We make benchtop dosing machines and sell them through dealers. Their customers lay hot-melt beads round small housings and lids by hand, and want a four-axis desktop glue dispenser that turns the part under a heated needle.

1. 200 machines a year, at a works cost below €3,800, so that dealers can list it near €8,000.
2. It fits a bench space 700 mm wide, 650 mm deep and 750 mm high, cables included but not the mains plug. Two people lift it: 45 kg at most.
3. Work weighs up to 2 kg. It is up to 150 mm across when turned, or 250 mm wide and 150 mm high when held still. The needle must reach the first 80 mm in front of the fixture face, also on thin plate held on the turning axis.
4. Customers' fixtures have four M4 screws on a 40 mm square.
5. Loading is from the front, with at least 180 mm between fixture and hot head.
6. Speeds: 600 mm/s level, 300 mm/s upright, and 600°/s for the work, one full turn either way. The head slide carries 2 kg of extra tooling. Beads repeat within 0.1 mm.
7. Glue comes in 30 cc Luer-lock syringes, 25.4 mm outside, with 18 gauge × 13 mm needles. It runs at 140 °C and 7 bar, and is ready in 20 minutes. Needles are changed with the head in place.
8. Supply is 230 V, 350 W. Earthing follows EN 60204-1. A stop button cuts the drives, vents the glue and keeps the head from falling.
9. It runs eight hours a day, one part every 20 seconds. Glue strings must stay out of the guides, and dealers service it with hand keys.
10. Our shop turns, mills, saws, welds and assembles. Suppliers nearby cast, mould, extrude, stamp, laser-cut, bend, grind, coat and build circuit boards.

The designer's answer:

**Who moves, the work or the head**

The loading gap decides the layout. If a bridge carries the head in all three directions, the hot barrel parks near the operator's hands or the machine grows deeper. I fix the bridge and move the work instead. Y carries a table with the spindle on it, and X and Z carry the head. With Y forward, the fixture face is 20 mm behind the base's front and the foremost part of the head is at 237 mm, so 217 mm is clear. With Y fully back, 350 mm further, the face is 91 mm behind the needle, which covers the 80 mm asked for.

The spindle points at the operator, 279 mm above the bench. Work 150 mm across reaches up to 354 mm, and the raised needle tip is at 392 mm. Thin plate on the axis needs the tip at 279 mm, so Z travels 115 mm, down to 277 mm. X travels 300 mm for the 250 mm work.

**One arm or two columns**

A single column with an arm is cheaper. Both choices have 320 mm of free column between side frame and beam. The column is aluminium, 70 × 18 mm, with a cable groove, which leaves I ≈ 28,500 mm⁴. Accelerating X pushes with 56 N. A lone column with a free top sways FL³/3EI = 0.31 mm. Two columns tied by a deep beam take 28 N each and bend with both ends held: FL³/12EI = 0.04 mm. Against a 0.1 mm bead, the arm loses.

**Belts for the level axes, a screw for the head**

At 600 mm/s, a ball screw of 10 mm lead must turn at 3,600 rpm, too fast for an open-loop stepper. A 20-tooth HTD 3M pulley moves the belt 60 mm a turn, so the motor needs only 600 rpm. It is cheaper too, and the cost aim wants that. A NEMA 23 motor of 1.2 N m gives 1.2 / 0.00955 × 0.9 ≈ 113 N; I allow 112 N peak and rate it at half. The Y table, spindle unit and work come to about 8 kg, so 56 N gives 7 m/s² and full speed in 26 mm. X, with head and extra tooling, is about 7.6 kg. One of 6,400 microsteps is 0.0094 mm.

Z must not drop when the power goes. On the same pulley, 4.2 kg of head and tooling would pull 41 N × 9.55 mm = 0.39 N m, more than a flat 0.3 N m brake holds. Through a 12 × 10 ball screw that brake holds 0.3 × 2π / 0.01 ≈ 190 N. The 0.5 N m motor gives 280 N peak. At 300 mm/s it turns at 1,800 rpm and keeps only about 55 N by estimate, so Z must accelerate gently near top speed.

The screw hangs from a preloaded pair of 708A bearings at the top. Its lower end is free, and the nut's body dips through a 26 mm hole in the end block. That finds the last of the stroke inside a short unit.

**Turning 2 kg at 600°/s**

A 2 kg disc of 150 mm has 0.0056 kg m². Reaching 10.5 rad/s in 0.1 s takes 0.59 N m, and a mass centre 20 mm off the axis adds 0.39 by its weight and 0.08 by its inertia, about 1.1 N m in all. Driven directly, the NEMA 23 motor is rated at 0.54 N m. Pulleys of 20 and 60 teeth raise that to 1.6 N m, and cut a microstep at 75 mm radius to 0.025 mm. The spindle runs in two 6002 bearings 48 mm apart. Work centred 40 mm ahead of the plate loads the front one with 20 × 142.5 / 48 = 59 N. At the 12 mm neck, which has a flat 1 mm deep for the set screws, the stress is 20 × 76 / 150 ≈ 10 MPa.

X, Y and R therefore share motor, pulley, idler, slider and jack lug. That keeps stock small and serves the cost aim.

**A hot barrel on a cool slide**

The barrel is 60 mm aluminium with a 26 mm bore, a 150 W cartridge and a thermocouple. With cap and air block its metal is about 0.84 kg, so 120 K takes 91 kJ, or 10 minutes without losses. At 7 bar the air pushes on the syringe's 22.6 mm bore with 281 N; the syringe stands on its shoulder, so the Luer joint does not carry that load. A brass nozzle surrounds the needle and pulls out downwards once its lock screw is loosened. Barrel and nozzle are bare at 140 °C, and the model has no guard against burns yet; one must be added before release.

Behind the barrel is a 20 mm phenolic block. At 100 K difference it passes 0.3 × 0.00101 × 100 / 0.02 ≈ 1.5 W. Its two M5 steel screws pass up to 45 × 0.000039 × 100 / 0.026 ≈ 7 W more, still little beside 150 W.

**What 200 a year asks of the shapes**

Castings would need patterns and still need machining at every rail and bearing, so the frame is plates. Side frames, columns, table and carriages are milled 6061. Beam and Y bed have long constant sections, about 90 m of each a year, so each gets an extrusion die in 6063 and only its seats and holes are milled. Covers are mostly 1.2 mm DC01, laser-cut and bent; round pieces are turned. Dowels square the main joints. Where two dowels enter one piece, its second hole is often a slot, so the scatter of their distance cannot bind.

The guides sit under sheet covers, and the carriages reach round the covers' edges. Rails, bearings, belts, screw, motors, drivers, supply, valve and temperature controller are bought.

**Cables, assembly and service**

Motor and sensor cables for X and Z climb a groove in the right column; air and heater mains climb the left. Two chains of 30 mm radius follow X and Y, and their thickest cables are 4 mm, so they roll at about 7.5 diameters. The heater box hangs on the left and the pendant on the right.

The frame and left column come first, then the electrics tray from below and the Y axis as a bench-built unit. Panel, shell, table and spindle unit follow. The X beam goes against the left column before the right one closes it, and the Z unit, head, heater box and pendant come last. Both long belts are tightened from behind with a hand key, once the beam's rear cover or the rear panel is unscrewed and drawn back on its cables.

**Check against the brief**

- Works cost: not costed; parts and hours must be priced against the €3,800 before release. Shared belt drives, open-loop steppers and no castings serve it.
- Size: met; about 601 wide, 590 deep with the heater cables, and 670 high.
- Mass: 34 to 39 kg by estimate, to be weighed.
- Work size and weight: met; 38 mm remains above 150 mm work, and X covers 300 mm. Turning 2 kg takes 1.1 of the rated 1.6 N m.
- Reach: met for work 60 mm across or more. Missed for thin plate: the barrel would hit the fixture plate, so beads there start about 30 mm out. A slimmer barrel would reach nearer, though only to 22 mm, where the Z plate meets the spindle housing, but hold less metal round the heater. It could not reach the face either, since the plate's screws sit 20 mm above the axis and the needle is only 13 mm long, so I need the buyer's answer before release: may beads on thin plate start 30 mm out?
- Fixture screws: met; four M4 threads on a 40 mm square.
- Loading gap: met, 217 mm.
- Speeds and head load: forces suffice by the sums above; Z at full speed with 2 kg is the tight one, to be tested. One full turn either way: met, the spindle has 360° each way.
- Repeat within 0.1 mm: to be tested. There are no encoders, so a lost step goes unseen until the next homing.
- Syringe and needle fit: met; 25.4 mm in a 26 mm bore, and a 1.27 mm needle in a 1.4 mm hole. Needle change in place: there is room once the nozzle is out, but only the cap's gasket keeps the syringe from turning, so to be tested; if it slips, cap or barrel must be changed to grip it. 140 °C, 7 bar and 20 minutes: to be tested.
- Power: 230 V met. The heater leaves 200 W of the 350; short peaks can exceed that, so the draw must be measured. The motion board must therefore be set to hold X and Y to 7 m/s² when axes accelerate together. At full speed the four axes then give 2 × 56 × 0.6 + 55 × 0.3 + 1.1 × 10.5 ≈ 95 W, which leaves about 105 W for losses and electronics. If the measured peaks still don't fit, I set the limit lower, which may lengthen the cycle a little.
- Stop and earthing: the stop drops the drive relay, vents the syringe and sets the Z brake. To be tested. The sheets of base and heater box, the beam's rear cover, Z hood, left column, beam and barrel have earth points; that they meet EN 60204-1 isn't shown, so the bonding must be checked and measured. The button is a latching red mushroom head of 30 mm on a yellow ring, since a flat 15 mm cap offers a hurried hand only a quarter of the area; it sits in a 16 mm hole among the other buttons. As an emergency stop it is still missed: all hangs on one contact of the button, and the drives on one relay, not a rated safety circuit. A safety relay with two monitored channels must take that relay's place before release and switch drives, glue valve and Z brake; the button has a second contact for it. The drivers' four fuses add up to 16 A, more than such a relay's own contacts usually carry, so the contactors behind it, their wiring and their room in the base have to be worked out, and they add cost. The model doesn't have the safety relay yet.
- Duty and glue in the guides: to be tested.
- Service with hand keys: to be tested for the two long belts, since cables run through both covers and need slack there; to be tested for the spindle's belt too: the right half of its housing must come off first, and the cables of its motor and sensor run through that half.

design.py (build123d, millimetres) builds the pieces and their assembly, and ends with product, the parts list, where each made piece names the folder of its shop programs. Its other words: bodies: what moves as one, the first standing still; joins: how the copies of a body hold; joints: a tree, each at 0 in the pose drawn; stops: copies that meet at the end of a range; loops: pins that close a linkage; couples: gears, screws, belts and cables; cables: drawn only; order: each copy with the way it comes from, and how far; show: about six seconds of the product at work; carries: the load of its use; yearly: how many are made in a year; spec: the ratings, loads, sizes and flows of such a product; drives: what moves each axis; tools: tool points with their payload. Part 1 of 5:

FILE: design.py
"""Four-axis desktop hot-melt glue dispenser: X and Z move the heated barrel, Y and R move the work."""
import math

from build123d import *


def both(a):
    return -a, a


def grid(us, vs):
    return [(u, v) for u in us for v in vs]


def row(count, pitch, middle=0):
    return [middle + pitch * (k - (count - 1) / 2) for k in range(count)]


def polar(r, angles):
    return [(r * math.cos(math.radians(a)), r * math.sin(math.radians(a))) for a in angles]


# ---- Standards
PITCH = {3: 0.5, 4: 0.7, 5: 0.8, 6: 1, 8: 1.25}  # ISO 261 coarse
TAP_DRILL = {3: 2.5, 4: 3.3, 5: 4.2, 6: 5, 8: 6.8}
CLEAR = {3: 3.4, 4: 4.5, 5: 5.5, 6: 6.6, 8: 9}  # ISO 273 medium
SINK = {3: (6.5, 3.4), 4: (8, 4.4), 5: (10, 5.4), 6: (11, 6.4), 8: (15, 8.4)}  # DIN 974 counterbores
CLINCH = {3: (4.2, 6.3, 1.5), 4: (5.4, 7.9, 2)}  # hole, body, height
BEARINGS = {"685": (5, 11, 5, 6.9), "708": (8, 22, 7, 12.5), "6002": (15, 32, 9, 20.4)}
SHEET, STRAP, SEAM, LEAD_IN = 1.2, 2, 0.5, 0.5
FOLD = 2 * SHEET  # outside radius of a bend
GROMMET_HOLE, BUSH_HOLE, GLAND_HOLE = 18, 12, 20.4  # gland M20 x 1.5
DOWEL, DOWEL_DEEP, DOWEL_IN = 4, 10, 8  # ISO 2338 in holes reamed H7
DOWEL_SLOT = {4: (6, 8.5), 6: (8, 10.5)}  # length and depth, for the second dowel of a pair
TIGHT, EASY = 0.02, 0.01  # under size: bearing seats N7, journals g6
NEMA23_HOLES, NEMA23_PILOT = grid(both(23.57), both(23.57)), 38.2  # NEMA 23 face
NEMA17_HOLES, NEMA17_PILOT = grid(both(15.5), both(15.5)), 22  # NEMA 17 face
SENSOR_HOLES = grid([13], both(3.5))  # EE-SX674, from its light beam

# ---- Base
HALF, DEPTH, FOOT, DECK = 242.5, 490, 14, 110
TRAY, UNDER_DECK = FOOT + SHEET, DECK - SHEET
KNEE, SLOPE = 32, 20  # the front leans back above the knee
LEAN, COS_SLOPE = math.tan(math.radians(SLOPE)), math.cos(math.radians(SLOPE))
BROW = (DECK - KNEE) * LEAN
FRONT = Pos(0, 0, KNEE) * Rot(90 - SLOPE, 0, 0)
RECESS, RECESS_TOP, PANEL_TOP, PANEL_HEEL = 12, 62, 72, 22
PANEL = FRONT * Pos(0, 0, -RECESS)
COLUMN_T, COLUMN_FRONT, COLUMN_TOP = 18, 420, 555
INNER = HALF - COLUMN_T
FRAME_T, CHEEK_T, CROSS_T, CROSS_LOW = 12, 16, 12, 66
FRAME_IN = INNER - FRAME_T
PANEL_HALF, FRAME_MID = FRAME_IN - CHEEK_T, INNER - FRAME_T / 2
CROSS_AT, CROSS_BOLTS = (184, 408), (76, 98)
COLUMN_BOLTS, COLUMN_DOWELS = grid((435, 475), (32, 66)), grid((435, 475), [49])
FEET_AT, TRAY_SCREWS, SHELL_SCREWS = (85, 455), (45, 200, 380), grid((60, 220, 380), [25])
REAR_SCREWS = (49, 98)
PANEL_NUTS = grid((10, 55), [-13])  # on the panel's side flanges
PANEL_SCREWS = [tuple((PANEL * Pos(0, v, w)).position)[1:] for v, w in PANEL_NUTS]
GAUGE_AT, REGULATOR_AT, NEEDLE_VALVE_AT, ROCKER_AT = (-168, 31), (-115, 31), (46, 46), (177, 32)
KNOCKOUTS = [((-64, 31), 43), ((-12, 31), 32), ((46, 16), 13)]  # for a second air channel
SMALL_BUTTONS, SQUARE_BUTTONS, START_AT, STOP_AT = grid((77, 107), [46]), grid((77, 107), [16]), (137, 46), (137, 16)
INLET_AT, FAN_AT, PENDANT_SOCKET_AT, PEDAL_SOCKET_AT = (150, 58), (72, 54), (195, 35), (-55, 58)
AIR_GROMMET_AT, FILTER_AT = (-115, 80), (-165, 80)
FAN_HOLES, INLET_HOLES, FILTER_HOLES = grid(both(25), both(25)), grid(both(20), [0]), grid(both(19), [18])
SUPPLY_AT, SUPPLY_HOLES = (142, 295), grid(both(25), both(75))  # LRS-350 case
DRIVERS_AT, DRIVER_HOLES = dict(zip("xzyr", grid((-160, -65), (205, 335)))), grid([0], both(56))  # DM542 case
RELAY_AT, VALVE_AT, VENTURI_AT, FLANGE_HOLES = (35, 365), (-150, 440), (-60, 110), grid(both(19), [0])
FUSES_AT, FUSE_HOLES, FUSE_WAYS = (-10, 445), grid(both(43), [0]), dict(zip((*"zrxy", "board", "fan"), row(6, 12)))
EARTH_AT, PANEL_EARTH_AT, REAR_EARTH_AT, SHELL_EARTH_AT = (115, 430), (65, -13), (120, 88), (335, 55)
BOARD_AT, BOARD_SIZE, BOARD_T, STANDOFF = (115, 130), (150, 90), 1.6, 8
BOARD_HOLES = grid(both(70), both(40))
JST = {  # pitch, length past the outer pins, depth, height bare and with the plug
    "XH": (2.5, 2.45, 5.8, 7, 9.8), "XA": (2.5, 2.5, 6.4, 7.6, 9.8), "PH": (2, 1.95, 4.5, 6, 8), "VH": (3.96, 1.95, 8.5, 10.9, 16.5)}
HEADERS = {  # place on the board, series and pins; only leads of one voltage and pin-out share a plug
    "x drive": (-55, 37, "XH", 4), "z drive": (-38, 37, "XH", 4), "y drive": (-21, 37, "XH", 4), "r drive": (-4, 37, "XH", 4),
    "pendant": (14, 37, "XH", 5), "valve": (29, 37, "XH", 2), "relay": (42, 37, "XA", 2), "power": (55, 37, "VH", 2), "brake": (43, 19, "XH", 2),
    "y home": (-55, -37, "XH", 3), "r home": (-41, -37, "XH", 3), "x home": (-27, -37, "XH", 3), "z home": (-13, -37, "XH", 3),
    "panel": (10, -37, "XH", 6), "stop": (35, -37, "PH", 2), "pedal": (52, -37, "PH", 3)}

# ---- Belt axes X and Y: u along the stroke from its middle, v across, w up from the rail seats
STROKE = {"x": 300, "y": 350}  # Y takes the fixture's face 91 past the needle
X_POSE, Y_POSE = -135, -STROKE["y"] / 2
RAIL_V, RAIL_LENGTH, RAIL_HOLES = 42, {"x": 400, "y": 450}, {"x": row(10, 40), "y": row(11, 40)}  # MGN15
BLOCK_U, BLOCK_TOP, BLOCK_HOLES = 23, 16, grid(both(10), both(12.5))  # MGN15C
WEB_TOP, WEB_LOW, TROUGH, LEDGE, SHOULDER = -12, -18, 30, 7, 1.5
BELT_PITCH, BELT_WIDTH, BELT_LOW, PITCH_LINE, BELT_BACK = 3, 15, -7, 0.38, 0.9  # HTD 3M
MOTOR_TEETH, SPINDLE_TEETH, WHEEL_LOW, WHEEL_TOP = 20, 60, -9, 10
MOTOR_U, IDLER_U = {"x": 180, "y": -202}, {"x": -180, "y": 203}  # belts 780 and 870; the jaw clears the wheels on a squashed buffer
IDLER_TURN = {"x": 0, "y": 180}  # both tensioners are reached from the rear
MOTOR_R, SPINDLE_R = (teeth * BELT_PITCH / math.tau for teeth in (MOTOR_TEETH, SPINDLE_TEETH))
SLIDER_T, SLIDER_SCREWS, SLIDER_END, LUG_U = 10, grid([10], both(9)), 24, 37  # from the idler
LUG_SCREWS, IDLER_SLOT = grid([LUG_U], both(9)), (16.4, 10.4)
CARRIAGE_V, CARRIAGE_T, SADDLE_T = 81, 8, 10
CLAMP_HALF, CLAMP_SCREWS, JAW_SCREWS = 10.5, grid(both(13), [18.5]), grid(both(5.5), [12.2])
BELT_SQUEEZE, JAW_BACK, BUFFER, LONG_BUFFER = 0.2, 2.5, 10, 30
SENSOR_U = {axis: -stroke / 2 - 2 for axis, stroke in STROKE.items()}
SENSOR_V, SENSOR_LEAD, VANE_SCREWS = -18.5, 30, grid(both(5), [-9])

# ---- Y axis
Y_MIDDLE, BED_HALF, BED_V, BED_BOLT_V, BED_DOWEL_V = 305, 230, 78, 67, 57  # the bed stands out behind the base
Y_AXIS = Pos(0, Y_MIDDLE, DECK) * Rot(0, 0, 90)
Y_COVER_V, Y_COVER_TOP, Y_COVER_R, CAP_T, CAP_ROUND = 80, 36, 4, 12, 3
CAP_SCREW_IN, CAP_TONGUE_LOW, Y_COVER_SCREW_V = 6, 30, 40
Y_BUFFER_D, Y_BUFFER, NOTCH_HALF, NOTCH_DEEP = 15, 20, 14, 10  # the buffers strike in notches in the saddle's ends
Y_CHEEK_T, TABLE_SCREWS_U = 8, both(30)
Y_CHEEK_SCREWS = row(4, 22)  # spread wide, they keep the table level when it meets a buffer
TABLE_SIZE, TABLE_LOW, TABLE_T = (220, 130), 150, 12
TABLE_Y, TABLE_TOP = Y_MIDDLE + Y_POSE, TABLE_LOW + TABLE_T
ARM_Y, ARM_T, ARM_SCREWS = 55, 8, (70, 98)

# ---- R axis, from the middle of the table
R_BASE_Y, R_BASE_HALF, R_BASE_T, R_BASE_BOLTS = (-60, 20), 80, 12, grid(both(40), (-45, 5))
SUPPORT_X, SUPPORT_T, SUPPORT_H, SUPPORT_FEET, SUPPORT_HEADS = 67, 10, 53, (-46, 8), (-46, -26)
R_BASE_DOWELS, SUPPORT_DOWELS, BULKHEAD_DOWELS = grid(both(52), [-20]), (-36, -2), (-58, 110)
R_FLOOR, R_FLOOR_T = TABLE_TOP + R_BASE_T + SUPPORT_H, 8
HOUSING_X, HOUSING_Y, HOUSING_Z, HOUSING_R = (-91, 168), (-68, 42), (226, 333), 15
SPINDLE_Z, R_POSE, FIXTURE, FIXTURE_T, FIXTURE_HOLES = 279, -6, 50, 12, grid(both(20), both(20))
BULKHEAD_Y, BULKHEAD_T, BULKHEAD_FEET, LID_SCREWS = -8, 8, (-82, -35, 35, 148), (-70, 36, 142)
R_AXIS = Pos(0, TABLE_Y + BULKHEAD_Y - WEB_LOW, SPINDLE_Z) * Rot(-90, 0, 0)
R_MOTOR_AT, R_IDLER_AT, R_CABLE_AT = (110, 0), (61, -37.5), (150, 20)  # belt 357; the idler's slot gives 354.5 to 359.8
SEAT_FRONT, SEAT_REAR, SEAT_D, SEAT_SCREWS = -70, -13, 40, polar(25, range(45, 360, 90))
HUB_FACE, HUB_END, HUB_FLANGE, HUB_SCREWS, HUB_GRUBS = -108, -82, 6, polar(15.5, range(45, 360, 90)), (-96, -88)
PULLEY_HUB_END, VANE_PIN, KEY_AT, KEY_LENGTH = 18, (-13, 0), 5, 16  # DIN 6885 A 5 x 5
R_SENSOR_Y = BULKHEAD_Y - WEB_LOW + PULLEY_HUB_END + SHEET / 2
R_COVER_SCREWS, R_COVER_REAR_SCREW, R_GROMMET_AT = (250, 315), 24, (130, 262)

# ---- X axis
BEAM_HALF, BEAM_SEATS = 63, 454
BEAM_Z, BEAM_BACK, BEAM_FACE = COLUMN_TOP - BEAM_HALF, BEAM_SEATS - DEPTH, BEAM_SEATS - COLUMN_FRONT
X_AXIS = Pos(0, BEAM_SEATS, BEAM_Z) * Rot(90, 0, 0)
BEAM_BOLTS, X_COVER_NUTS, X_BUFFER_AT = grid(both(55), (-8, -28)), grid(both(28), [25.5]), (48, 20)
HAT_HALF, HAT_V, HAT_BACK, HAT_SCREWS = 240, 38, -77, grid(row(3, 190), both(46))
HAT_TOP_GROMMET, HAT_GLAND, BEAM_DOWELS = (-70, -56), (-190, 0), grid(both(RAIL_V), [-LEDGE / 2])
HAT_EARTH_AT, BEAM_EARTH_AT, COLUMN_EARTH_AT = (-150, -22), (-95, 0), (7.5, 466)
DUCT_Y, DUCT_LOW, DUCT_TURN, DUCT_DEEP = (434, 454), 82, (500, 528), 11
DUCT_SCREWS = grid((428, 470), (145, 265, 400))
SPACER_T, SPACER_V, SPACER_SCREWS, SPACER_DOWEL, BRACKET_SCREWS = 16, 73.5, both(25), 33, both(5)

# ---- Z axis: x across, h up from the unit's lower end, f forward from the back plate
Z_STROKE = 115  # takes the needle down past the spindle's axis, for thin work
Z_LOW, Z_HIGH, Z_HALF, Z_FACE, Z_BACK_T = 405, 263, 55, 61, 8
Z_INNER, Z_BACK_Y = Z_HALF - SHEET, BEAM_SEATS - BLOCK_TOP - CARRIAGE_T - SPACER_T - Z_BACK_T
Z_AXIS = Pos(X_POSE, Z_BACK_Y, Z_LOW) * Rot(90, 0, 0)
Z_RAIL_X, Z_RAIL_H, Z_RAIL_LENGTH, Z_RAIL_HOLES = 36, 115, 185, row(7, 25)  # MGN12
Z_BLOCK_H, Z_BLOCK_TOP, Z_BLOCK_SINK, Z_BLOCK_HOLES = 165, 13, 3, grid(both(10), both(10))  # MGN12H
SCREW_F, SCREW_LEAD, NUT_D, NUT_SCREWS = 36, 10, 24, polar(16, (30, 150, 210, 330))  # ball screw 1210
NUT_FLANGE, NUT_BODY, NUT_WAY = 8, 30, 26
END_BLOCK_T, HOUSING_H, HOUSING_T, MOTOR_PLATE_H, MOTOR_PLATE_T = 8, 151, 16, 190, 8
Z_MOTOR_LENGTH, BRAKE_D, BRAKE_T, COUPLING_LENGTH, COUPLING_HUB = 48, 39, 14, 20, 8
SHELF_SCREWS, RETAINER_SCREWS, RINGS_PROUD = both(12), grid(both(14), both(9)), 0.2
END_PINS, END_PIN_HOLE = both(25), 4.3  # the end block's dowels slip into the back plate
SLIDE_T, HOLDER_HALF, HOLDER_T = 8, 38, 14
HOLDER_SCREWS = grid((*both(22.5), *both(32.5)), [HOLDER_T / 2])
HOLDER_TOP = HOUSING_H - BUFFER
SLIDE_LOW, SLIDE_STRIKE = HOLDER_TOP - HOLDER_T, END_BLOCK_T + 1 + BUFFER + Z_STROKE
Z_TOP_BUFFER, Z_LOW_BUFFER = (-27, -4), (0, 21)  # from the screw
Z_SENSOR_AT, Z_VANE_SCREWS, Z_CABLE_AT = (-38, 212), grid([-47], (187, 198)), (-38, 241)
HOOD_BACK, HOOD_LOW, HOOD_SCREWS, HOOD_TOP_SCREWS, Z_COVER_SCREW = -30, 172, (20, 130, 215), grid(both(35), [52]), (5, 52)
HEATER_SOCKET_AT, PROBE_SOCKET_AT, HEAD_CABLE_AT, HOOD_EARTH_AT = (191, -18), (218, -18), (-28, 218), (0, 186)
PLUG_OUT, PLUG_ARM, PLUG_TILT, CLIP_SCREW, CLIP_REACH, CLIP_W = 14, 20, 30, (-66, 140), 6.5, 8
HEATER_CORD, PROBE_CORD = 4, 3
Z_PLATE_HALF, Z_PLATE_WAIST, Z_PLATE_H, Z_PLATE_F, Z_PLATE_T = 70, 57, (32, 81, 206), 63, 10
Z_CHEEK_T, Z_CHEEK_HALF, Z_PLATE_PITCH, Z_CHEEK_SCREWS = 8, 30.5, 21.5, both(15)
Z_CHEEK_H, Z_CHEEK_X = Z_PLATE_H[2] - Z_CHEEK_HALF, Z_PLATE_HALF - Z_CHEEK_T / 2
TOOL_H, TOOL_T, TOOL_SCREWS, INSULATOR_T, BARREL_SCREWS = 61, 6, grid(both(27), (-1, 12)), 20, both(15)

# ---- Glue head, from the needle's tip
TIP_Z, BARREL_D, BARREL_FLAT, BARREL_LOW, BARREL_CONE, BARREL_TOP, CAP_TOP = 392, 60, 28, 16, (24, 34), 124, 158
BARREL_Y = Z_BACK_Y - Z_PLATE_F - Z_PLATE_T - TOOL_T - INSULATOR_T - BARREL_FLAT
HEAD = Pos(X_POSE, BARREL_Y, TIP_Z)
SYRINGE_ROOM, SYRINGE_SEAT, SYRINGE_TOP, CAP_ROOF = 26, 35, 140, 142.4  # a 30 cc syringe stands 16 out of the open barrel
SPIGOT_D, SPIGOT_PITCH, SPIGOT_LOW, GASKET_D = 32, 1.5, 114, 29  # the cap screws into the barrel, M32 x 1.5
GASKET_T, CAP_LOW = 3, BARREL_TOP + 0.3  # the cap squeezes its gasket 20%, and bottoms at 30%
HEATER_AT, PROBE_AT, LEAD_NOTCH, HEATER_GRUB, BARREL_EARTH = (-7, 22), (7, 22), 114, 106, 42
LEAD_OUT = 27  # the leads rise outside the circle that the air block sweeps
NOZZLE_BORE, NOZZLE_TOP = 15, 28
NOZZLE_SCREW = 20
CAP_FLAT, AIR_BLOCK_T, AIR_BLOCK_TOP, AIR_WAY, AIR_BLOCK_SCREWS = 26, 16, 160, 149, grid(both(7), [137])
AIR_BLOCK_PINS = grid(both(9.5), [AIR_WAY])
AIR_BLOCK_PIN_HOLE = 3.1  # the block slips over the cap's 3 mm pins

# ---- Side units
BASKET_W, BASKET_Y, BASKET_LOW, BASKET_H, BAND = 72, (386, 542), 311, 110, 9
BASKET_SCREWS, BAND_SCREWS = grid((428, 478), [350]), grid((428, 484), [BASKET_LOW + BASKET_H - BAND / 2])
BOX_SIZE, BOX_FEET, BOX_RECESS = (63, 148, 188), 6, 20
BOX = Pos(-278.5, 390, BASKET_LOW + STRAP + BOX_FEET)
CONTROLLER_Z, BOX_ROCKER_Z = 94, 30
BOX_FRONT_SCREWS, BOX_LID_SCREWS, BOX_GLAND_Z = grid(both(18), [30]), grid([-21], (55, 130)), 160
SSR_AT, SSR_HOLES, STRIP_AT, STRIP_HOLES = (105, 35), both(24), (80, 152), both(22.5)
HOLDER_OUT, HOLDER_FRONT, HOLDER_Z, PENDANT_SCREWS, PENDANT_AT = 286, 412, (412, 424), (398, 416), (265, 452)
HOLDER_SIDE_SCREW = (429, sum(HOLDER_Z) / 2)

# ---- Cable chains
LINK, LINK_H, LINK_W, CHAIN_R, CHAIN_BEND, CHAIN_SCREWS = 25, 18, 26, 30, 50, both(5)
X_CHAIN_START, X_CHAIN_Y, X_LINKS = -50, 469, 14
Y_CHAIN_START, Y_CHAIN_X, Y_LINKS = 450, 201, 16

# ---- Features
X, Y, Z = Vector(1, 0, 0), Vector(0, 1, 0), Vector(0, 0, 1)
ADD, CUT = Mode.ADD, Mode.SUBTRACT
STANDING = (Align.CENTER, Align.CENTER, Align.MIN)


def on_x(x, points):
    return [(x, y, z) for y, z in points]


def on_y(y, points):
    return [(x, y, z) for x, z in points]


def on_z(z, points):
    return [(x, y, z) for x, y in points]


def around(centres, pattern, turn=0):
    """A hole pattern, turned, about each of the centres."""
    c, s = polar(1, [turn])[0]
    return [(x + c * u - s * v, y + s * u + c * v) for x, y in centres for u, v in pattern]


def facing(point, way):
    return Plane(point, z_dir=way).location


def outline(corners):
    """A sketch through corners (u, v) or (u, v, radius)."""
    with BuildSketch(mode=Mode.PRIVATE) as sketch:
        with BuildLine():
            Polyline([c[:2] for c in corners], close=True)
        make_face()
        for u, v, radius in (c for c in corners if len(c) > 2 and c[2]):
            fillet(sketch.vertices().sort_by_distance((u, v, 0))[0], radius)
    return sketch.sketch


def prism(axis, corners, span, mode=ADD):
    """An outline extruded along an axis; its corners are in the other two coordinates."""
    plane = Plane.YZ if axis == X else Plane.XZ if axis == Y else Plane.XY
    extrude(Pos(axis * min(span)) * (plane * outline(corners)), max(span) - min(span), dir=axis, mode=mode)


def oblong(us, vs, radius=0):
    return [(us[0], vs[0], radius), (us[1], vs[0], radius), (us[1], vs[1], radius), (us[0], vs[1], radius)]


def symmetric(half):
    return [*half, *((-c[0], *c[1:]) for c in reversed(half))]


def block(xs, ys, zs, radius=0, mode=ADD):
    prism(Z, oblong(xs, ys, radius), zs, mode)


def folded(axis, path, span, t=SHEET, radius=None):
    """A strip of sheet bent along a path, with the metal on the path's left."""
    points, radius = [Vector(p) for p in path], radius or t
    lefts = [Z.cross(b - a).normalized() for a, b in zip(points, points[1:])]
    near, far = [], []
    for p, a, b in zip(points, lefts[:1] + lefts, lefts + lefts[-1:]):
        q, turn = p + (a + b) * (t / (1 + a.dot(b))), round(a.cross(b).Z, 6)
        near.append((p.X, p.Y, turn and radius + t * (turn > 0)))
        far.append((q.X, q.Y, turn and radius + t * (turn < 0)))
    prism(axis, near + far[::-1], span)


def turned(profile, mode=ADD):
    """A profile of (diameter, z) revolved about Z."""
    revolve(Plane.XZ * outline([(c[0] / 2, *c[1:]) for c in profile]), Axis.Z, mode=mode)


def hexagon(flats, span, mode=ADD):
    prism(Z, polar(flats / math.sqrt(3), range(0, 360, 60)), span, mode)


def bosses(points, way, d, length, mode=ADD):
    with Locations(*[facing(p, way) for p in points]):
        Cylinder(d / 2, length, align=STANDING, mode=mode)


def holes(points, way, d, depth):
    bosses(points, way, d, depth, CUT)


def blind(points, way, d, depth):
    """Drilled holes that end in the drill's point."""
    holes(points, way, d, depth)
    with Locations(*[facing(Vector(p) + way * depth, way) for p in points]):
        Cone(d / 2, 0, 0.3 * d, align=STANDING, mode=CUT)


def tapped(points, way, size, depth):
    blind(points, way, TAP_DRILL[size], depth + 2 * PITCH[size])
    holes(points, way, size, depth)


def counterbored(points, way, size, depth):
    holes(points, way, CLEAR[size], depth)
    holes(points, way, *SINK[size])


def seats(points, way, d, depth):
    """Reamed or bored holes with a lead-in."""
    holes(points, way, d, depth)
    with Locations(*[facing(p, way) for p in points]):
        Cone(d / 2 + LEAD_IN, d / 2, LEAD_IN, align=STANDING, mode=CUT)


def dowel_holes(points, way):
    blind(points, way, DOWEL, DOWEL_DEEP)
    seats(points, way, DOWEL, DOWEL_DEEP)


def slots(plane, points, length, width, depth, turn=0, mode=CUT):
    with BuildSketch(plane, mode=Mode.PRIVATE) as sketch:
        with Locations(*points):
            SlotOverall(length, width, rotation=turn)
    extrude(sketch.sketch, depth, mode=mode)


def dowel_slot(pair, way, d=DOWEL):
    """A slot for the second of two dowels, in line with the first: it sets the angle and leaves their distance free."""
    first, second = (Vector(p) for p in pair)
    length, depth = DOWEL_SLOT[d]
    with BuildSketch(Plane(second, x_dir=second - first, z_dir=way), mode=Mode.PRIVATE) as sketch:
        SlotOverall(length, d)
    extrude(sketch.sketch, depth, dir=way, mode=CUT)
    chamfer(edges(Select.LAST).group_by(Axis(second, way))[0], LEAD_IN)


# ---- Base
def front_edge(inset):
    """The base's front seen from the side, from the top down, so far inside the shell's face."""
    return [((UNDER_DECK - KNEE) * LEAN + inset / COS_SLOPE, UNDER_DECK, 3), (inset / COS_SLOPE, KNEE), (inset / COS_SLOPE, TRAY)]


def make_side_frame():
    with BuildPart() as p:
        prism(X, [*front_edge(8), (DEPTH, TRAY), (DEPTH, UNDER_DECK)], (0, FRAME_T))
        for ys in ((100, 170), (198, 288), (300, 394)):
            prism(X, oblong(ys, (35, 92), 10), (0, FRAME_T), CUT)
        prism(X, oblong(DUCT_Y, (DUCT_LOW, DECK + 10), 6), (0, FRAME_T), CUT)
        holes(on_x(0, COLUMN_BOLTS), X, 8, FRAME_T)
        holes(on_x(0, COLUMN_DOWELS), X, 6, FRAME_T)
        holes(on_x(0, grid(CROSS_AT, CROSS_BOLTS)), X, CLEAR[6], FRAME_T)
        holes(on_x(0, PANEL_SCREWS), X, CLEAR[4], FRAME_T)
        tapped(on_z(TRAY, grid([FRAME_T / 2], FEET_AT)), Z, 8, 16)
        tapped(on_z(TRAY, grid([FRAME_T / 2], TRAY_SCREWS)), Z, 4, 11)
    return p.part


def make_cross_member():
    with BuildPart() as p:
        seat = DECK - LEDGE
        prism(Y, symmetric([(FRAME_IN, CROSS_LOW), (FRAME_IN, UNDER_DECK), (BED_V + 12, UNDER_DECK), (BED_V + 4, seat, 6),
                            (TROUGH + 10, seat), (TROUGH + 10, DECK + WEB_LOW - 1, 6)]), both(CROSS_T / 2))
        for side in both(1):
            tapped(on_x(side * FRAME_IN, grid([0], CROSS_BOLTS)), X * -side, 6, 15)
        tapped(on_z(seat, grid(both(BED_BOLT_V), [0])), -Z, 5, 11)
        dowel_holes([(-BED_DOWEL_V, 0, seat)], -Z)
    return p.part


def make_panel_cheek():
    with BuildPart() as p:
        prism(X, [*front_edge(SHEET + SEAM), (40, TRAY), (62, UNDER_DECK)], (0, CHEEK_T))
        holes(on_x(0, PANEL_SCREWS), X, CLEAR[4], CHEEK_T)
    return p.part


TRAY_NUTS = around(DRIVERS_AT.values(), DRIVER_HOLES) + around([RELAY_AT, VALVE_AT, VENTURI_AT], FLANGE_HOLES) + around([FUSES_AT], FUSE_HOLES)


def make_tray():
    with BuildPart() as p:
        half, front = HALF - SHEET, PANEL_HEEL + SEAM
        folded(Y, [(-half, 34), (-half, FOOT), (half, FOOT), (half, 34)], (45, COLUMN_FRONT - 1))
        block(both(INNER - SEAM), (front, DEPTH - SEAM), (FOOT, TRAY))
        holes(on_z(FOOT, grid(both(FRAME_MID), FEET_AT)), Z, CLEAR[8], SHEET)
        holes(on_z(FOOT, grid(both(FRAME_MID), TRAY_SCREWS) + around([SUPPLY_AT], SUPPLY_HOLES)), Z, CLEAR[4], SHEET)
        holes(on_z(FOOT, TRAY_NUTS + around([BOARD_AT], BOARD_HOLES)), Z, CLINCH[3][0], SHEET)
        holes(on_z(FOOT, [EARTH_AT]), Z, 4, SHEET)
        holes(on_x(-HALF, SHELL_SCREWS), X, CLINCH[4][0], 2 * HALF)
        slots(Plane.XY.offset(FOOT), grid(row(10, 10, -150), [105]), 60, 4, SHEET, 90)  # cooling air comes in here
    return p.part


DECK_NUTS, DECK_GROMMET = around([(Y_CHAIN_X, Y_CHAIN_START - LINK / 2)], grid(CHAIN_SCREWS, [0])), (Y_CHAIN_X - 1, 472)


def make_shell():
    with BuildPart() as p:
        folded(Y, [(HALF, FOOT), (HALF, DECK), (-HALF, DECK), (-HALF, FOOT)], (BROW + 3, COLUMN_FRONT - SEAM))
        folded(X, [(60, DECK), (BROW, DECK), (0, KNEE), (0, FOOT)], both(HALF - SHEET - SEAM))
        for side in both(1):
            edge = (side * (HALF - FOLD), side * HALF)
            block(edge, (0, 61), (DECK - 3, DECK), mode=CUT)  # corner relief
            prism(X, [(0, FOOT), (60, FOOT), (60, DECK - 3), (BROW - 3 * LEAN, DECK - 3), (0, KNEE)], (side * (HALF - SHEET), side * HALF))
        folded(Y, [(HALF, FOOT), (HALF, DECK), (-HALF, DECK), (-HALF, FOOT)], (BROW + 3, 62))
        block(both(INNER - SEAM), (60, DEPTH), (UNDER_DECK, DECK))
        block(both(BED_V + 0.5), (Y_MIDDLE - BED_HALF - 0.5, DEPTH), (UNDER_DECK, DECK), mode=CUT)
        lip = [tuple((FRONT * Pos(0, v, w)).position)[1:] for v, w in ((RECESS_TOP + 8, 0), (RECESS_TOP, 0), (RECESS_TOP, SEAM - RECESS))]
        extrude(FRONT * outline(oblong(both(PANEL_HALF), (-30, RECESS_TOP + 3.2))), 15, both=True, mode=CUT)
        folded(X, lip, both(PANEL_HALF - SHEET))
        holes(on_x(-HALF, SHELL_SCREWS), X, CLEAR[4], 2 * HALF)
        holes(on_x(HALF, [SHELL_EARTH_AT]), -X, 4, SHEET)
        holes(on_z(DECK, DECK_NUTS), -Z, CLINCH[3][0], SHEET)
        holes(on_z(DECK, [DECK_GROMMET]), -Z, GROMMET_HOLE, SHEET)
    return p.part


def make_panel():
    with BuildPart() as p:
        toe, heel = [tuple((PANEL.inverse() * Pos(0, y, FOOT)).position)[1:] for y in (RECESS / COS_SLOPE - (KNEE - FOOT) * LEAN, PANEL_HEEL)]
        folded(X, [(PANEL_TOP, 0), (toe[0], 0), heel], both(PANEL_HALF - FOLD))
        folded(Y, [(PANEL_HALF, -22), (PANEL_HALF, 0), (-PANEL_HALF, 0), (-PANEL_HALF, -22)], (-4, PANEL_TOP))
        holes(on_x(-PANEL_HALF, PANEL_NUTS), X, CLINCH[4][0], 2 * PANEL_HALF)
        holes(on_x(PANEL_HALF, [PANEL_EARTH_AT]), -X, 4, SHEET)
        for points, d in (([GAUGE_AT], 41.5), ([REGULATOR_AT], 30.5), ([NEEDLE_VALVE_AT, *SMALL_BUTTONS], 12.2), ([*SQUARE_BUTTONS, START_AT, STOP_AT], 16.2)):
            holes(on_z(0, points), -Z, d, SHEET)
        with BuildSketch():
            with Locations(ROCKER_AT):
                Rectangle(22.2, 28.2)  # KCD4 cut-out
            for centre, d in KNOCKOUTS:
                with Locations(centre):
                    Circle(d / 2 + SHEET / 2)
                    Circle(d / 2 - SHEET / 2, mode=CUT)
                    for turn in (45, 135):
                        Rectangle(d + 3, 1.5, rotation=turn, mode=CUT)
        extrude(amount=-SHEET, mode=CUT)
    return p.part


def make_rear_panel():
    with BuildPart() as p:
        ledge, web = DECK - LEDGE - SEAM, DECK + WEB_LOW - SEAM
        prism(Y, symmetric([(HALF, FOOT, 2), (HALF, DECK, 2), (BED_V + SEAM, DECK), (BED_V + SEAM, ledge), (TROUGH + 5 + SEAM, ledge, 2),
                            (TROUGH + 5 + SEAM, web), (16, web), (16, web - SLIDER_T - 4.5, 2)]), (0, SHEET))  # notched for the Y bed and its tensioner
        holes(on_y(0, grid(both(HALF - COLUMN_T / 2), REAR_SCREWS) + around([FAN_AT], FAN_HOLES)), Y, CLEAR[4], SHEET)
        holes(on_y(0, around([INLET_AT], INLET_HOLES) + around([FILTER_AT], FILTER_HOLES)), Y, CLINCH[3][0], SHEET)
        holes(on_y(0, [PENDANT_SOCKET_AT, PEDAL_SOCKET_AT]), Y, 16.2, SHEET)  # GX16
        holes(on_y(0, [AIR_GROMMET_AT]), Y, GROMMET_HOLE, SHEET)
        holes(on_y(0, [REAR_EARTH_AT]), Y, 4, SHEET)
        with BuildSketch(Plane.XZ):
            with Locations(INLET_AT):
                Rectangle(28.4, 32.4)  # IEC 60320 C14 with fuse drawer
            for dx in row(7, 7.5):
                with Locations((FAN_AT[0] + dx, FAN_AT[1])):
                    SlotOverall(round(2 * math.sqrt(28 ** 2 - dx ** 2)), 5, rotation=90)
        extrude(amount=-SHEET, mode=CUT)
    return p.part


def make_motion_board():
    with BuildPart() as p:
        Box(*BOARD_SIZE, BOARD_T, align=STANDING)
        holes(on_z(0, BOARD_HOLES), Z, 3.2, BOARD_T)
        holes(on_z(0, around([HEADERS["power"][:2]], grid(row(2, JST["VH"][0]), [0]))), Z, 1.7, BOARD_T)  # JST VH posts
    return p.part


# ---- What the belt axes share
def trough(stock):
    """Half of the belt trough and the rail seat with its shoulder, from the outside in."""
    pad = [(RAIL_V + 9, 0), (RAIL_V + 8.5, stock)] if stock else []
    return [*pad, (RAIL_V - 7.5, stock), (RAIL_V - 7.5, SHOULDER), (TROUGH, SHOULDER, 0.5), (TROUGH, WEB_TOP, 1)]


def bed_section(stock=0):
    return symmetric([(TROUGH + 5, WEB_LOW, 2), (TROUGH + 5, -LEDGE, 2), (BED_V, -LEDGE, 1), (BED_V, 13, 1), (BED_V - 4, 13, 1), (BED_V - 4, 0, 0.5), *trough(stock)])


def beam_section(stock=0):
    wall = BEAM_HALF - 3.5
    return symmetric([(TROUGH + 1, WEB_LOW, 1), (TROUGH + 1, BEAM_BACK, 1), (BEAM_HALF, BEAM_BACK, 1), (BEAM_HALF, BLOCK_TOP - 1, 1), (wall, BLOCK_TOP - 1, 1), (wall, 0, 0.5), *trough(stock)])


def beam_cells():
    wall, back = BEAM_HALF - 3.5, BEAM_BACK + 3.5
    cell = [(35, -LEDGE), (50, -LEDGE), (50, -13), (wall, -13), (wall, -23), (50, -23), (50, back), (35, back)]
    return [[(side * v, w, 1) for v, w in cell] for side in both(1)]


def belt_drive_seats(motor, idler, turn, t):
    """Motor face, idler slot and the tensioner's threads in a web of thickness t."""
    seats(on_z(WEB_LOW, [motor]), Z, NEMA23_PILOT, t)
    holes(on_z(WEB_LOW, around([motor], NEMA23_HOLES) + around([idler], SLIDER_SCREWS + LUG_SCREWS, turn)), Z, 4, t)
    slots(Plane.XY.offset(WEB_LOW), [idler], *IDLER_SLOT, t, turn)


def axis_holes(axis):
    belt_drive_seats((MOTOR_U[axis], 0), (IDLER_U[axis], 0), IDLER_TURN[axis], WEB_TOP - WEB_LOW)
    holes(on_z(0, grid(RAIL_HOLES[axis], both(RAIL_V))), -Z, 3, LEDGE)
    holes(on_z(WEB_TOP, around([(SENSOR_U[axis], SENSOR_V)], SENSOR_HOLES)), -Z, 3, WEB_TOP - WEB_LOW)
    holes([(SENSOR_U[axis] + SENSOR_LEAD, SENSOR_V, WEB_TOP)], -Z, BUSH_HOLE, WEB_TOP - WEB_LOW)


CARRIAGE_SCREWS = around(grid(both(BLOCK_U), both(RAIL_V)), BLOCK_HOLES)


def carriage_plate(axis, t, buffer_face):
    block(both(buffer_face - STROKE[axis] / 2), both(CARRIAGE_V), (0, t), 2)
    counterbored(on_z(t, CARRIAGE_SCREWS), -Z, 3, t)
    counterbored(on_z(t, CLAMP_SCREWS), -Z, 4, t)
    holes(on_z(0, VANE_SCREWS), Z, 3, t)


def make_belt_clamp():
    with BuildPart() as p:
        prism(Z, symmetric([(CLAMP_HALF, MOTOR_R + BELT_BACK), (18, 14), (18, 24)]), (BELT_LOW, BLOCK_TOP))
        tapped(on_z(BLOCK_TOP, CLAMP_SCREWS), -Z, 4, 10)
        tapped(on_y(MOTOR_R + BELT_BACK, JAW_SCREWS), Y, 3, 6)
    return p.part


def make_belt_jaw():
    with BuildPart() as p:
        land, heel = MOTOR_R - PITCH_LINE + BELT_SQUEEZE, BELT_LOW + BELT_WIDTH + 1.5
        prism(X, [(JAW_BACK, BELT_LOW), (land, BELT_LOW), (land, heel - 3), (land - 1.5, heel - 3), (land - 1.5, heel), (MOTOR_R + BELT_BACK, heel),
                  (MOTOR_R + BELT_BACK, BLOCK_TOP - SEAM), (JAW_BACK, BLOCK_TOP - SEAM)], both(CLAMP_HALF))
        for u in row(7, BELT_PITCH):
            block((u - 1, u + 1), (land - 1.5, land), (BELT_LOW, heel), mode=CUT)
        holes(on_y(JAW_BACK, JAW_SCREWS), Y, CLEAR[3], 9)
    return p.part


def make_home_vane():
    with BuildPart() as p:
        v = SENSOR_V - SHEET / 2
        folded(X, [(-4, 0), (v, 0), (v, -19)], both(10))
        holes(on_z(0, VANE_SCREWS), -Z, CLEAR[3], SHEET)
    return p.part


def make_idler_slider():
    with BuildPart() as p:
        block((-12, SLIDER_END), both(15), (-SLIDER_T, 0), 2)
        seats([(0, 0, 0)], -Z, 8, SLIDER_T)
        slots(Plane.XY, SLIDER_SCREWS, 10.5, CLEAR[4], -SLIDER_T)
    return p.part


def make_jack_lug():
    with BuildPart() as p:
        block(both(5), both(15), (-SLIDER_T, 0), 2)
        holes(on_z(0, around([(-LUG_U, 0)], LUG_SCREWS)), -Z, CLEAR[4], SLIDER_T)
        holes([(-5, 0, -SLIDER_T / 2)], X, 4, 10)
    return p.part


PIN_FOOT, CLIP_AT = WEB_LOW - SLIDER_T + 0.5, WHEEL_TOP + 0.1
IDLER_PIN = [(7.4, PIN_FOOT), (8.03, PIN_FOOT + 1), (8.03, WEB_LOW), (10, WEB_LOW), (10, WEB_LOW + 4), (6.6, WEB_LOW + 4),
             (6.6, WHEEL_LOW), (5 - EASY, WHEEL_LOW), (5 - EASY, WHEEL_TOP + 2.1), (4.2, WHEEL_TOP + 2.5)]
CLIP_GROOVE = (4, CLIP_AT, CLIP_AT + 0.75)  # DIN 6799 4


def groove(d, low, high):
    turned(oblong((d, d + 4), (low, high)), CUT)


def solid_of(profile):
    return [(0, profile[0][1]), *profile, (0, profile[-1][1])]


def make_idler_pin():
    with BuildPart() as p:
        turned(solid_of(IDLER_PIN))
        groove(*CLIP_GROOVE)
    return p.part


# ---- Y axis
BED_BOLTS, BED_DOWELS = (grid([y - Y_MIDDLE for y in CROSS_AT], vs) for vs in (both(BED_BOLT_V), [BED_DOWEL_V]))
CAP_SCREWS = grid(both(BED_HALF - CAP_SCREW_IN), both(BED_BOLT_V))
Y_COVER_SCREWS = grid(both(BED_HALF - CAP_SCREW_IN), both(Y_COVER_SCREW_V))
SADDLE_MID = BLOCK_TOP + SADDLE_T / 2
TABLE_SCREWS = grid(both(CARRIAGE_V + Y_CHEEK_T / 2), TABLE_SCREWS_U)
TABLE_DOWELS = on_z(TABLE_T, R_BASE_DOWELS)


def make_y_bed():
    with BuildPart() as p:
        prism(X, bed_section(), both(BED_HALF))
        axis_holes("y")
        holes(on_z(0, BED_BOLTS), -Z, CLEAR[5], LEDGE)
        seats(on_z(0, BED_DOWELS), -Z, DOWEL, LEDGE)
        holes(on_z(0, CAP_SCREWS), -Z, 4, LEDGE)
    return p.part


def end_cap(apron=()):
    prism(X, symmetric([*apron, (Y_COVER_V, 0), (Y_COVER_V, Y_COVER_TOP, Y_COVER_R)]), (0, CAP_T))
    fillet(faces().sort_by(Axis.X)[-1].edges().filter_by_position(Axis.Z, 1, Y_COVER_TOP + 1), CAP_ROUND)
    for v in both(BED_BOLT_V):
        block((-2 * CAP_SCREW_IN, 0), (v - 6, v + 6), (0, 6))
    block((-2 * CAP_SCREW_IN, 0), both(Y_COVER_SCREW_V + 8), (CAP_TONGUE_LOW, Y_COVER_TOP - SHEET))
    holes(on_z(0, grid([-CAP_SCREW_IN], both(BED_BOLT_V))), Z, CLEAR[4], 6)
    holes(on_z(CAP_TONGUE_LOW, grid([-CAP_SCREW_IN], both(Y_COVER_SCREW_V))), Z, 3, 8)
    tapped([(0, 0, SADDLE_MID)], X, 4, 7.5)


def make_y_end_cap():
    with BuildPart() as p:
        end_cap()
    return p.part


def make_y_rear_cap():  # its apron shuts the belt trough
    with BuildPart() as p:
        end_cap([(TROUGH + 4, WEB_LOW, 3), (TROUGH + 4, 0, 6)])
    return p.part


def make_y_cover():
    with BuildPart() as p:
        folded(X, symmetric([(Y_COVER_V, 27.5), (Y_COVER_V, Y_COVER_TOP)]), both(BED_HALF - SEAM), radius=Y_COVER_R - SHEET)
        holes(on_z(Y_COVER_TOP, Y_COVER_SCREWS), -Z, CLEAR[3], SHEET)
    return p.part


def make_y_saddle():
    with BuildPart() as p:
        carriage_plate("y", SADDLE_T, BED_HALF - Y_BUFFER + NOTCH_DEEP)
        strike = BED_HALF - Y_BUFFER - STROKE["y"] / 2
        for side in both(1):
            block((side * strike, side * (strike + Y_BUFFER)), both(NOTCH_HALF), (0, SADDLE_T), 6, CUT)
            tapped(on_y(side * CARRIAGE_V, grid(Y_CHEEK_SCREWS, [SADDLE_T / 2])), Y * -side, 4, 10)
    return p.part


def make_y_cheek():
    with BuildPart() as p:
        prism(Y, symmetric([(40, 4, 3), (40, TABLE_LOW - DECK)]), (0, Y_CHEEK_T))
        counterbored(on_y(Y_CHEEK_T, grid(Y_CHEEK_SCREWS, [SADDLE_MID])), -Y, 4, Y_CHEEK_T)
        tapped(on_z(TABLE_LOW - DECK, grid(TABLE_SCREWS_U, [Y_CHEEK_T / 2])), -Z, 4, 10)
    return p.part


def make_table():
    with BuildPart() as p:
        block(both(TABLE_SIZE[0] / 2), both(TABLE_SIZE[1] / 2), (0, TABLE_T), 5)
        counterbored(on_z(TABLE_T, TABLE_SCREWS), -Z, 4, TABLE_T)
        holes(on_z(0, R_BASE_BOLTS), Z, 6, TABLE_T)
        seats(TABLE_DOWELS[:1], -Z, DOWEL, TABLE_T)
        dowel_slot(TABLE_DOWELS, -Z)
        holes(on_z(0, grid(ARM_SCREWS, [ARM_Y])), Z, 4, TABLE_T)
    return p.part


def make_chain_arm():
    with BuildPart() as p:
        block((ARM_SCREWS[0] - 10, Y_CHAIN_X + LINK_W / 2), both(10), (0, ARM_T), 2)
        counterbored(on_z(ARM_T, grid(ARM_SCREWS, [0])), -Z, 4, ARM_T)
        holes([(Y_CHAIN_X + dx, 0, 0) for dx in CHAIN_SCREWS], Z, 3, ARM_T)
    return p.part


# ---- R axis
INSIDE_X, INSIDE_Y = [(low + SHEET, high - SHEET) for low, high in (HOUSING_X, HOUSING_Y)]
BULKHEAD_MID = BULKHEAD_Y + BULKHEAD_T / 2
SOLE_DOWELS = on_z(0, grid([0], SUPPORT_DOWELS[::-1]))
FOOT_DOWELS = on_y(SPINDLE_Z - R_FLOOR - R_FLOOR_T, grid(BULKHEAD_DOWELS, [WEB_LOW + BULKHEAD_T / 2]))
R_SENSOR_SCREWS = around([(0, R_SENSOR_Y)], SENSOR_HOLES)


def make_r_base():
    with BuildPart() as p:
        block(both(R_BASE_HALF), R_BASE_Y, (0, R_BASE_T), 2)
        counterbored(on_z(R_BASE_T, R_BASE_BOLTS), -Z, 6, R_BASE_T)
        counterbored(on_z(0, grid(both(SUPPORT_X), SUPPORT_FEET)), Z, 5, R_BASE_T)
        seats(on_z(R_BASE_T, R_BASE_DOWELS + grid(both(SUPPORT_X), SUPPORT_DOWELS)), -Z, DOWEL, R_BASE_T)
    return p.part


def make_r_support():
    with BuildPart() as p:
        front, rear = R_BASE_Y[0] + 4, R_BASE_Y[1]
        prism(X, [(front, 0), (rear, 0), (rear - 16, SUPPORT_H), (front, SUPPORT_H)], both(SUPPORT_T / 2))
        tapped(on_z(0, grid([0], SUPPORT_FEET)), Z, 5, 11)
        tapped(on_z(SUPPORT_H, grid([0], SUPPORT_HEADS)), -Z, 5, 11)
        dowel_holes(SOLE_DOWELS[:1], Z)
        dowel_slot(SOLE_DOWELS, Z)
        dowel_holes([(0, SUPPORT_DOWELS[0], SUPPORT_H)], -Z)
    return p.part


def make_r_floor():
    with BuildPart() as p:
        block((INSIDE_X[0] + SEAM, INSIDE_X[1] - SEAM), (INSIDE_Y[0] + SEAM, INSIDE_Y[1]), (0, R_FLOOR_T), HOUSING_R)
        holes(on_z(0, grid(both(SUPPORT_X), SUPPORT_HEADS)), Z, CLEAR[5], R_FLOOR_T)
        counterbored(on_z(0, grid(BULKHEAD_FEET, [BULKHEAD_MID])), Z, 4, R_FLOOR_T)
        holes(on_z(0, R_SENSOR_SCREWS), Z, 3, R_FLOOR_T)
        seats(on_z(0, grid(both(SUPPORT_X), SUPPORT_DOWELS[:1]) + grid(BULKHEAD_DOWELS, [BULKHEAD_MID])), Z, DOWEL, R_FLOOR_T)
        tapped(on_y(INSIDE_Y[1], grid(both(R_COVER_REAR_SCREW), [R_FLOOR_T / 2])), -Y, 3, 8)
    return p.part


def make_r_bulkhead():
    with BuildPart() as p:
        top, foot, mid = SPINDLE_Z - HOUSING_Z[1] + SHEET, SPINDLE_Z - R_FLOOR - R_FLOOR_T, WEB_LOW + BULKHEAD_T / 2
        block(INSIDE_X, (top, foot), (WEB_LOW, WEB_LOW + BULKHEAD_T))
        block((-74, -40), (-34, 26), (WEB_LOW, WEB_LOW + BULKHEAD_T), 8, CUT)
        belt_drive_seats(R_MOTOR_AT, R_IDLER_AT, 90, BULKHEAD_T)
        seats([(0, 0, WEB_LOW)], Z, SEAT_D, BULKHEAD_T)
        holes(on_z(WEB_LOW, SEAT_SCREWS), Z, 4, BULKHEAD_T)
        holes(on_z(WEB_LOW, [R_CABLE_AT]), Z, BUSH_HOLE, BULKHEAD_T)
        tapped(on_y(foot, grid(BULKHEAD_FEET, [mid])), -Y, 4, 10)
        dowel_holes(FOOT_DOWELS[:1], -Y)
        dowel_slot(FOOT_DOWELS, -Y)
        tapped(on_y(top, grid(LID_SCREWS, [mid])), Y, 3, 8)
        for x, way in zip(INSIDE_X, (X, -X)):
            tapped([(x, SPINDLE_Z - z, mid) for z in R_COVER_SCREWS], way, 3, 8)
    return p.part


SEAT_FLANGE = WEB_LOW - 8
SEAT_OUTSIDE = [(SEAT_D - 1, SEAT_FRONT), (SEAT_D, SEAT_FRONT + LEAD_IN), (SEAT_D, SEAT_FLANGE), (59, SEAT_FLANGE), (60, SEAT_FLANGE + LEAD_IN), (60, WEB_LOW),
                (SEAT_D - 0.04, WEB_LOW), (SEAT_D - 0.04, SEAT_REAR - LEAD_IN), (SEAT_D - 1, SEAT_REAR)]

SEAT_BORE = [(33, SEAT_FRONT), (32 - TIGHT, SEAT_FRONT + LEAD_IN), (32 - TIGHT, SEAT_FRONT + 9), (28, SEAT_FRONT + 9),
             (28, SEAT_REAR - 9), (32 - TIGHT, SEAT_REAR - 9), (32 - TIGHT, SEAT_REAR - LEAD_IN), (33, SEAT_REAR)]  # two 6002


def make_bearing_seat():
    with BuildPart() as p:
        turned(SEAT_OUTSIDE + SEAT_BORE[::-1])
        holes(on_z(SEAT_FLANGE, SEAT_SCREWS), Z, CLEAR[4], 8)
    return p.part


THREAD_START, SPINDLE_END = PULLEY_HUB_END - 2, PULLEY_HUB_END + 10
SPINDLE = [(11, HUB_FACE + 1), (11.97, HUB_FACE + 1.5), (11.97, HUB_END), (19, HUB_END), (20, HUB_END + LEAD_IN), (20, SEAT_FRONT), (15 - EASY, SEAT_FRONT),
           (15 - EASY, THREAD_START - LEAD_IN), (14, THREAD_START), (12, THREAD_START), (12, SPINDLE_END - 0.8), (10.4, SPINDLE_END)]  # M12 x 1 at the rear
SPINDLE_RELIEF = (10.5, THREAD_START, THREAD_START + 2)


def make_spindle():
    with BuildPart() as p:
        turned(solid_of(SPINDLE))
        groove(*SPINDLE_RELIEF)
        slots(Plane.YZ.offset(4.5), [(0, KEY_AT)], KEY_LENGTH, 5, 4, 90)
        block((5, 7), both(6), (HUB_GRUBS[0] - 4, HUB_GRUBS[1] + 4), mode=CUT)
    return p.part


SLEEVE_BORE, SPACER_ENDS, SLEEVE_ENDS = 15.1, (SEAT_REAR, WHEEL_LOW), (SEAT_FRONT + 9, SEAT_REAR - 9)


def sleeve_profile(low, high):
    return [(19.4, low), (20, low + 0.3), (20, high - 0.3), (19.4, high)]


def sleeve(ends):
    turned(sleeve_profile(*ends) + grid([SLEEVE_BORE], ends[::-1]))


def make_spindle_spacer():
    with BuildPart() as p:
        sleeve(SPACER_ENDS)
    return p.part


def make_bearing_sleeve():  # takes the locknut's force from inner ring to inner ring, past the balls
    with BuildPart() as p:
        sleeve(SLEEVE_ENDS)
    return p.part


def make_r_vane():
    with BuildPart() as p:
        with BuildSketch():
            Circle(17)
            with Locations(VANE_PIN):
                Circle(1.6, mode=CUT)
            Rectangle(6, 35, align=(Align.CENTER, Align.MIN))
            Circle(6.1, mode=CUT)
        extrude(amount=SHEET)
    return p.part


HUB_OUTSIDE = [(15, HUB_FACE - 3), (15.97, HUB_FACE - 2.5), (15.97, HUB_FACE), (40, HUB_FACE), (40, HUB_FACE + HUB_FLANGE - LEAD_IN), (39, HUB_FACE + HUB_FLANGE),
               (22, HUB_FACE + HUB_FLANGE), (22, HUB_END - LEAD_IN), (21, HUB_END)]
HUB_BORE = [(12, HUB_FACE - 3), (12, HUB_END - LEAD_IN), (13, HUB_END)]


def make_fixture_hub():
    with BuildPart() as p:
        turned(HUB_OUTSIDE + HUB_BORE[::-1])
        holes(on_z(HUB_FACE, HUB_SCREWS), Z, CLEAR[4], HUB_FLANGE)
        holes(on_x(0, grid([0], HUB_GRUBS)), X, 4, 12)
    return p.part


def make_fixture_plate():
    with BuildPart() as p:
        block(both(FIXTURE / 2), both(FIXTURE / 2), (-FIXTURE_T, 0))
        chamfer(p.edges().filter_by(Axis.Z), 4)
        holes(on_z(0, FIXTURE_HOLES), -Z, 4, FIXTURE_T)
        seats([(0, 0, 0)], -Z, 16, 4)
        tapped(on_z(0, HUB_SCREWS), -Z, 4, 7.5)
    return p.part


def housing_half(side):
    (front, rear), x, seam = HOUSING_Y, HOUSING_X[side > 0], side * SEAM
    folded(Z, [(seam, front), (x, front), (x, rear), (seam, rear)][::side], HOUSING_Z, radius=HOUSING_R - SHEET)
    holes([(0, front, SPINDLE_Z)], Y, 22, SHEET)
    holes(on_x(x, grid([BULKHEAD_MID], R_COVER_SCREWS)), X * -side, CLEAR[3], SHEET)
    holes([(side * R_COVER_REAR_SCREW, rear, R_FLOOR + R_FLOOR_T / 2)], -Y, CLEAR[3], SHEET)


def make_r_cover_left():
    with BuildPart() as p:
        housing_half(-1)
    return p.part


def make_r_cover_right():
    with BuildPart() as p:
        housing_half(1)
        holes(on_y(HOUSING_Y[1], [R_GROMMET_AT]), -Y, GROMMET_HOLE, SHEET)
    return p.part


def make_r_lid():
    with BuildPart() as p:
        block(*[(low + SEAM, high - SEAM) for low, high in (INSIDE_X, INSIDE_Y)], (-SHEET, 0), HOUSING_R - SHEET - SEAM)
        holes(on_z(0, grid(LID_SCREWS, [BULKHEAD_MID])), -Z, CLEAR[3], SHEET)
    return p.part


# ---- Gantry
def beam_end(points):
    """Places (v, w) of the beam's section as (y, z) on a column."""
    return [(BEAM_SEATS - w, BEAM_Z + v) for v, w in points]


END_DOWELS, FRAME_DOWELS = on_x(0, beam_end(BEAM_DOWELS)), on_x(0, COLUMN_DOWELS)


def column(side):
    out, face = X * side, side * COLUMN_T
    block((0, face), (COLUMN_FRONT, DEPTH), (FOOT, COLUMN_TOP))
    prism(X, [(DUCT_Y[0], DUCT_LOW, 7), (DUCT_Y[1], DUCT_LOW, 7), (DUCT_Y[1], DUCT_TURN[0], 7), (DEPTH, DUCT_TURN[0]),
              (DEPTH, DUCT_TURN[1]), (DUCT_Y[0], DUCT_TURN[1], 7)], (0, side * DUCT_DEEP), CUT)
    for points, size in ((COLUMN_BOLTS, 8), (beam_end(BEAM_BOLTS), 6), (beam_end(X_COVER_NUTS), 3)):
        counterbored(on_x(face, points), -out, size, COLUMN_T)
    dowel_slot(FRAME_DOWELS, out, 6)
    seats(on_x(face, COLUMN_DOWELS), -out, 6, COLUMN_T)
    dowel_holes(END_DOWELS[:1], out)
    dowel_slot(END_DOWELS, out)
    tapped(on_x(0, DUCT_SCREWS), out, 3, 8)
    tapped(on_x(0, beam_end([X_BUFFER_AT])), out, 4, 8)
    tapped(on_y(DEPTH, grid([face / 2], REAR_SCREWS)), -Y, 4, 8)


def make_column_left():
    with BuildPart() as p:
        column(-1)
        tapped(on_x(-COLUMN_T, BASKET_SCREWS), X, 4, 10)
        tapped(on_x(-COLUMN_T, BAND_SCREWS), X, 3, 8)
        tapped([(-COLUMN_EARTH_AT[0], DEPTH, COLUMN_EARTH_AT[1])], -Y, 4, 8)
    return p.part


def make_column_right():
    with BuildPart() as p:
        column(1)
        tapped(on_y(DEPTH, grid([COLUMN_T / 2], PENDANT_SCREWS)), -Y, 4, 10)
        tapped(on_x(COLUMN_T, [HOLDER_SIDE_SCREW]), -X, 4, 10)
    return p.part


def make_duct_cover():
    with BuildPart() as p:
        prism(X, oblong((COLUMN_FRONT + 2, DEPTH - 12), (DECK + 0.5, BEAM_Z - BEAM_HALF - 1), 1), (0, SHEET))
        holes(on_x(0, DUCT_SCREWS), X, CLEAR[3], SHEET)
    return p.part


def make_beam():
    with BuildPart() as p:
        prism(X, beam_section(), both(INNER))
        for cell in beam_cells():
            prism(X, cell, both(INNER), CUT)
        axis_holes("x")
        holes(on_z(BEAM_BACK, HAT_SCREWS), Z, 3, 3.5)
        holes(on_z(WEB_LOW, [BEAM_EARTH_AT]), Z, 4, WEB_TOP - WEB_LOW)
        in_boss, in_wall = ((X_CHAIN_START + LINK / 2, BEAM_HALF, BEAM_SEATS - X_CHAIN_Y - dy) for dy in CHAIN_SCREWS)
        tapped([in_boss], -Y, 3, 6)
        holes([in_wall], -Y, 3, 3.5)
        for side in both(1):
            tapped(on_x(side * INNER, BEAM_BOLTS), X * -side, 6, 15)
            dowel_holes(on_x(side * INNER, BEAM_DOWELS), X * -side)
    return p.part


def make_beam_front_cover():
    with BuildPart() as p:
        folded(X, symmetric([(BEAM_HALF, BEAM_FACE - 8.5), (BEAM_HALF, BEAM_FACE)]), both(INNER - SEAM))
        for side in both(1):
            block((side * (INNER - 3.2), side * INNER), both(40 + SHEET), (0, BEAM_FACE), mode=CUT)  # bend reliefs
        folded(Y, symmetric([(INNER, BEAM_FACE - 15), (INNER, BEAM_FACE)]), both(40))
        holes(on_x(-INNER, X_COVER_NUTS), X, CLINCH[3][0], 2 * INNER)
    return p.part


def make_beam_rear_cover():
    with BuildPart() as p:
        brim = BEAM_BACK - SHEET
        folded(X, symmetric([(-HAT_V - 16, brim), (-HAT_V, brim), (-HAT_V, HAT_BACK)]), both(HAT_HALF - 3))
        folded(Y, symmetric([(-HAT_HALF, BEAM_BACK - SEAM), (-HAT_HALF, HAT_BACK)]), both(HAT_V - 3))
        holes(on_z(BEAM_BACK, HAT_SCREWS), -Z, CLEAR[3], SHEET)
        holes(on_y(HAT_V, [HAT_TOP_GROMMET]), -Y, GROMMET_HOLE, SHEET)
        holes(on_z(HAT_BACK, [HAT_GLAND]), Z, GLAND_HOLE, SHEET)
        holes(on_z(HAT_BACK, [HAT_EARTH_AT]), Z, 4, SHEET)
    return p.part


SPACER_DOWELS = grid([SPACER_DOWEL], both(SPACER_V))


def make_x_carriage():
    with BuildPart() as p:
        carriage_plate("x", CARRIAGE_T, INNER - LONG_BUFFER)
        holes(on_z(0, grid(SPACER_SCREWS, both(SPACER_V))), Z, CLEAR[5], CARRIAGE_T)
        holes(on_z(0, grid(BRACKET_SCREWS, [SPACER_V])), Z, 4, CARRIAGE_T)
        seats(on_z(CARRIAGE_T, SPACER_DOWELS), -Z, DOWEL, CARRIAGE_T)
    return p.part
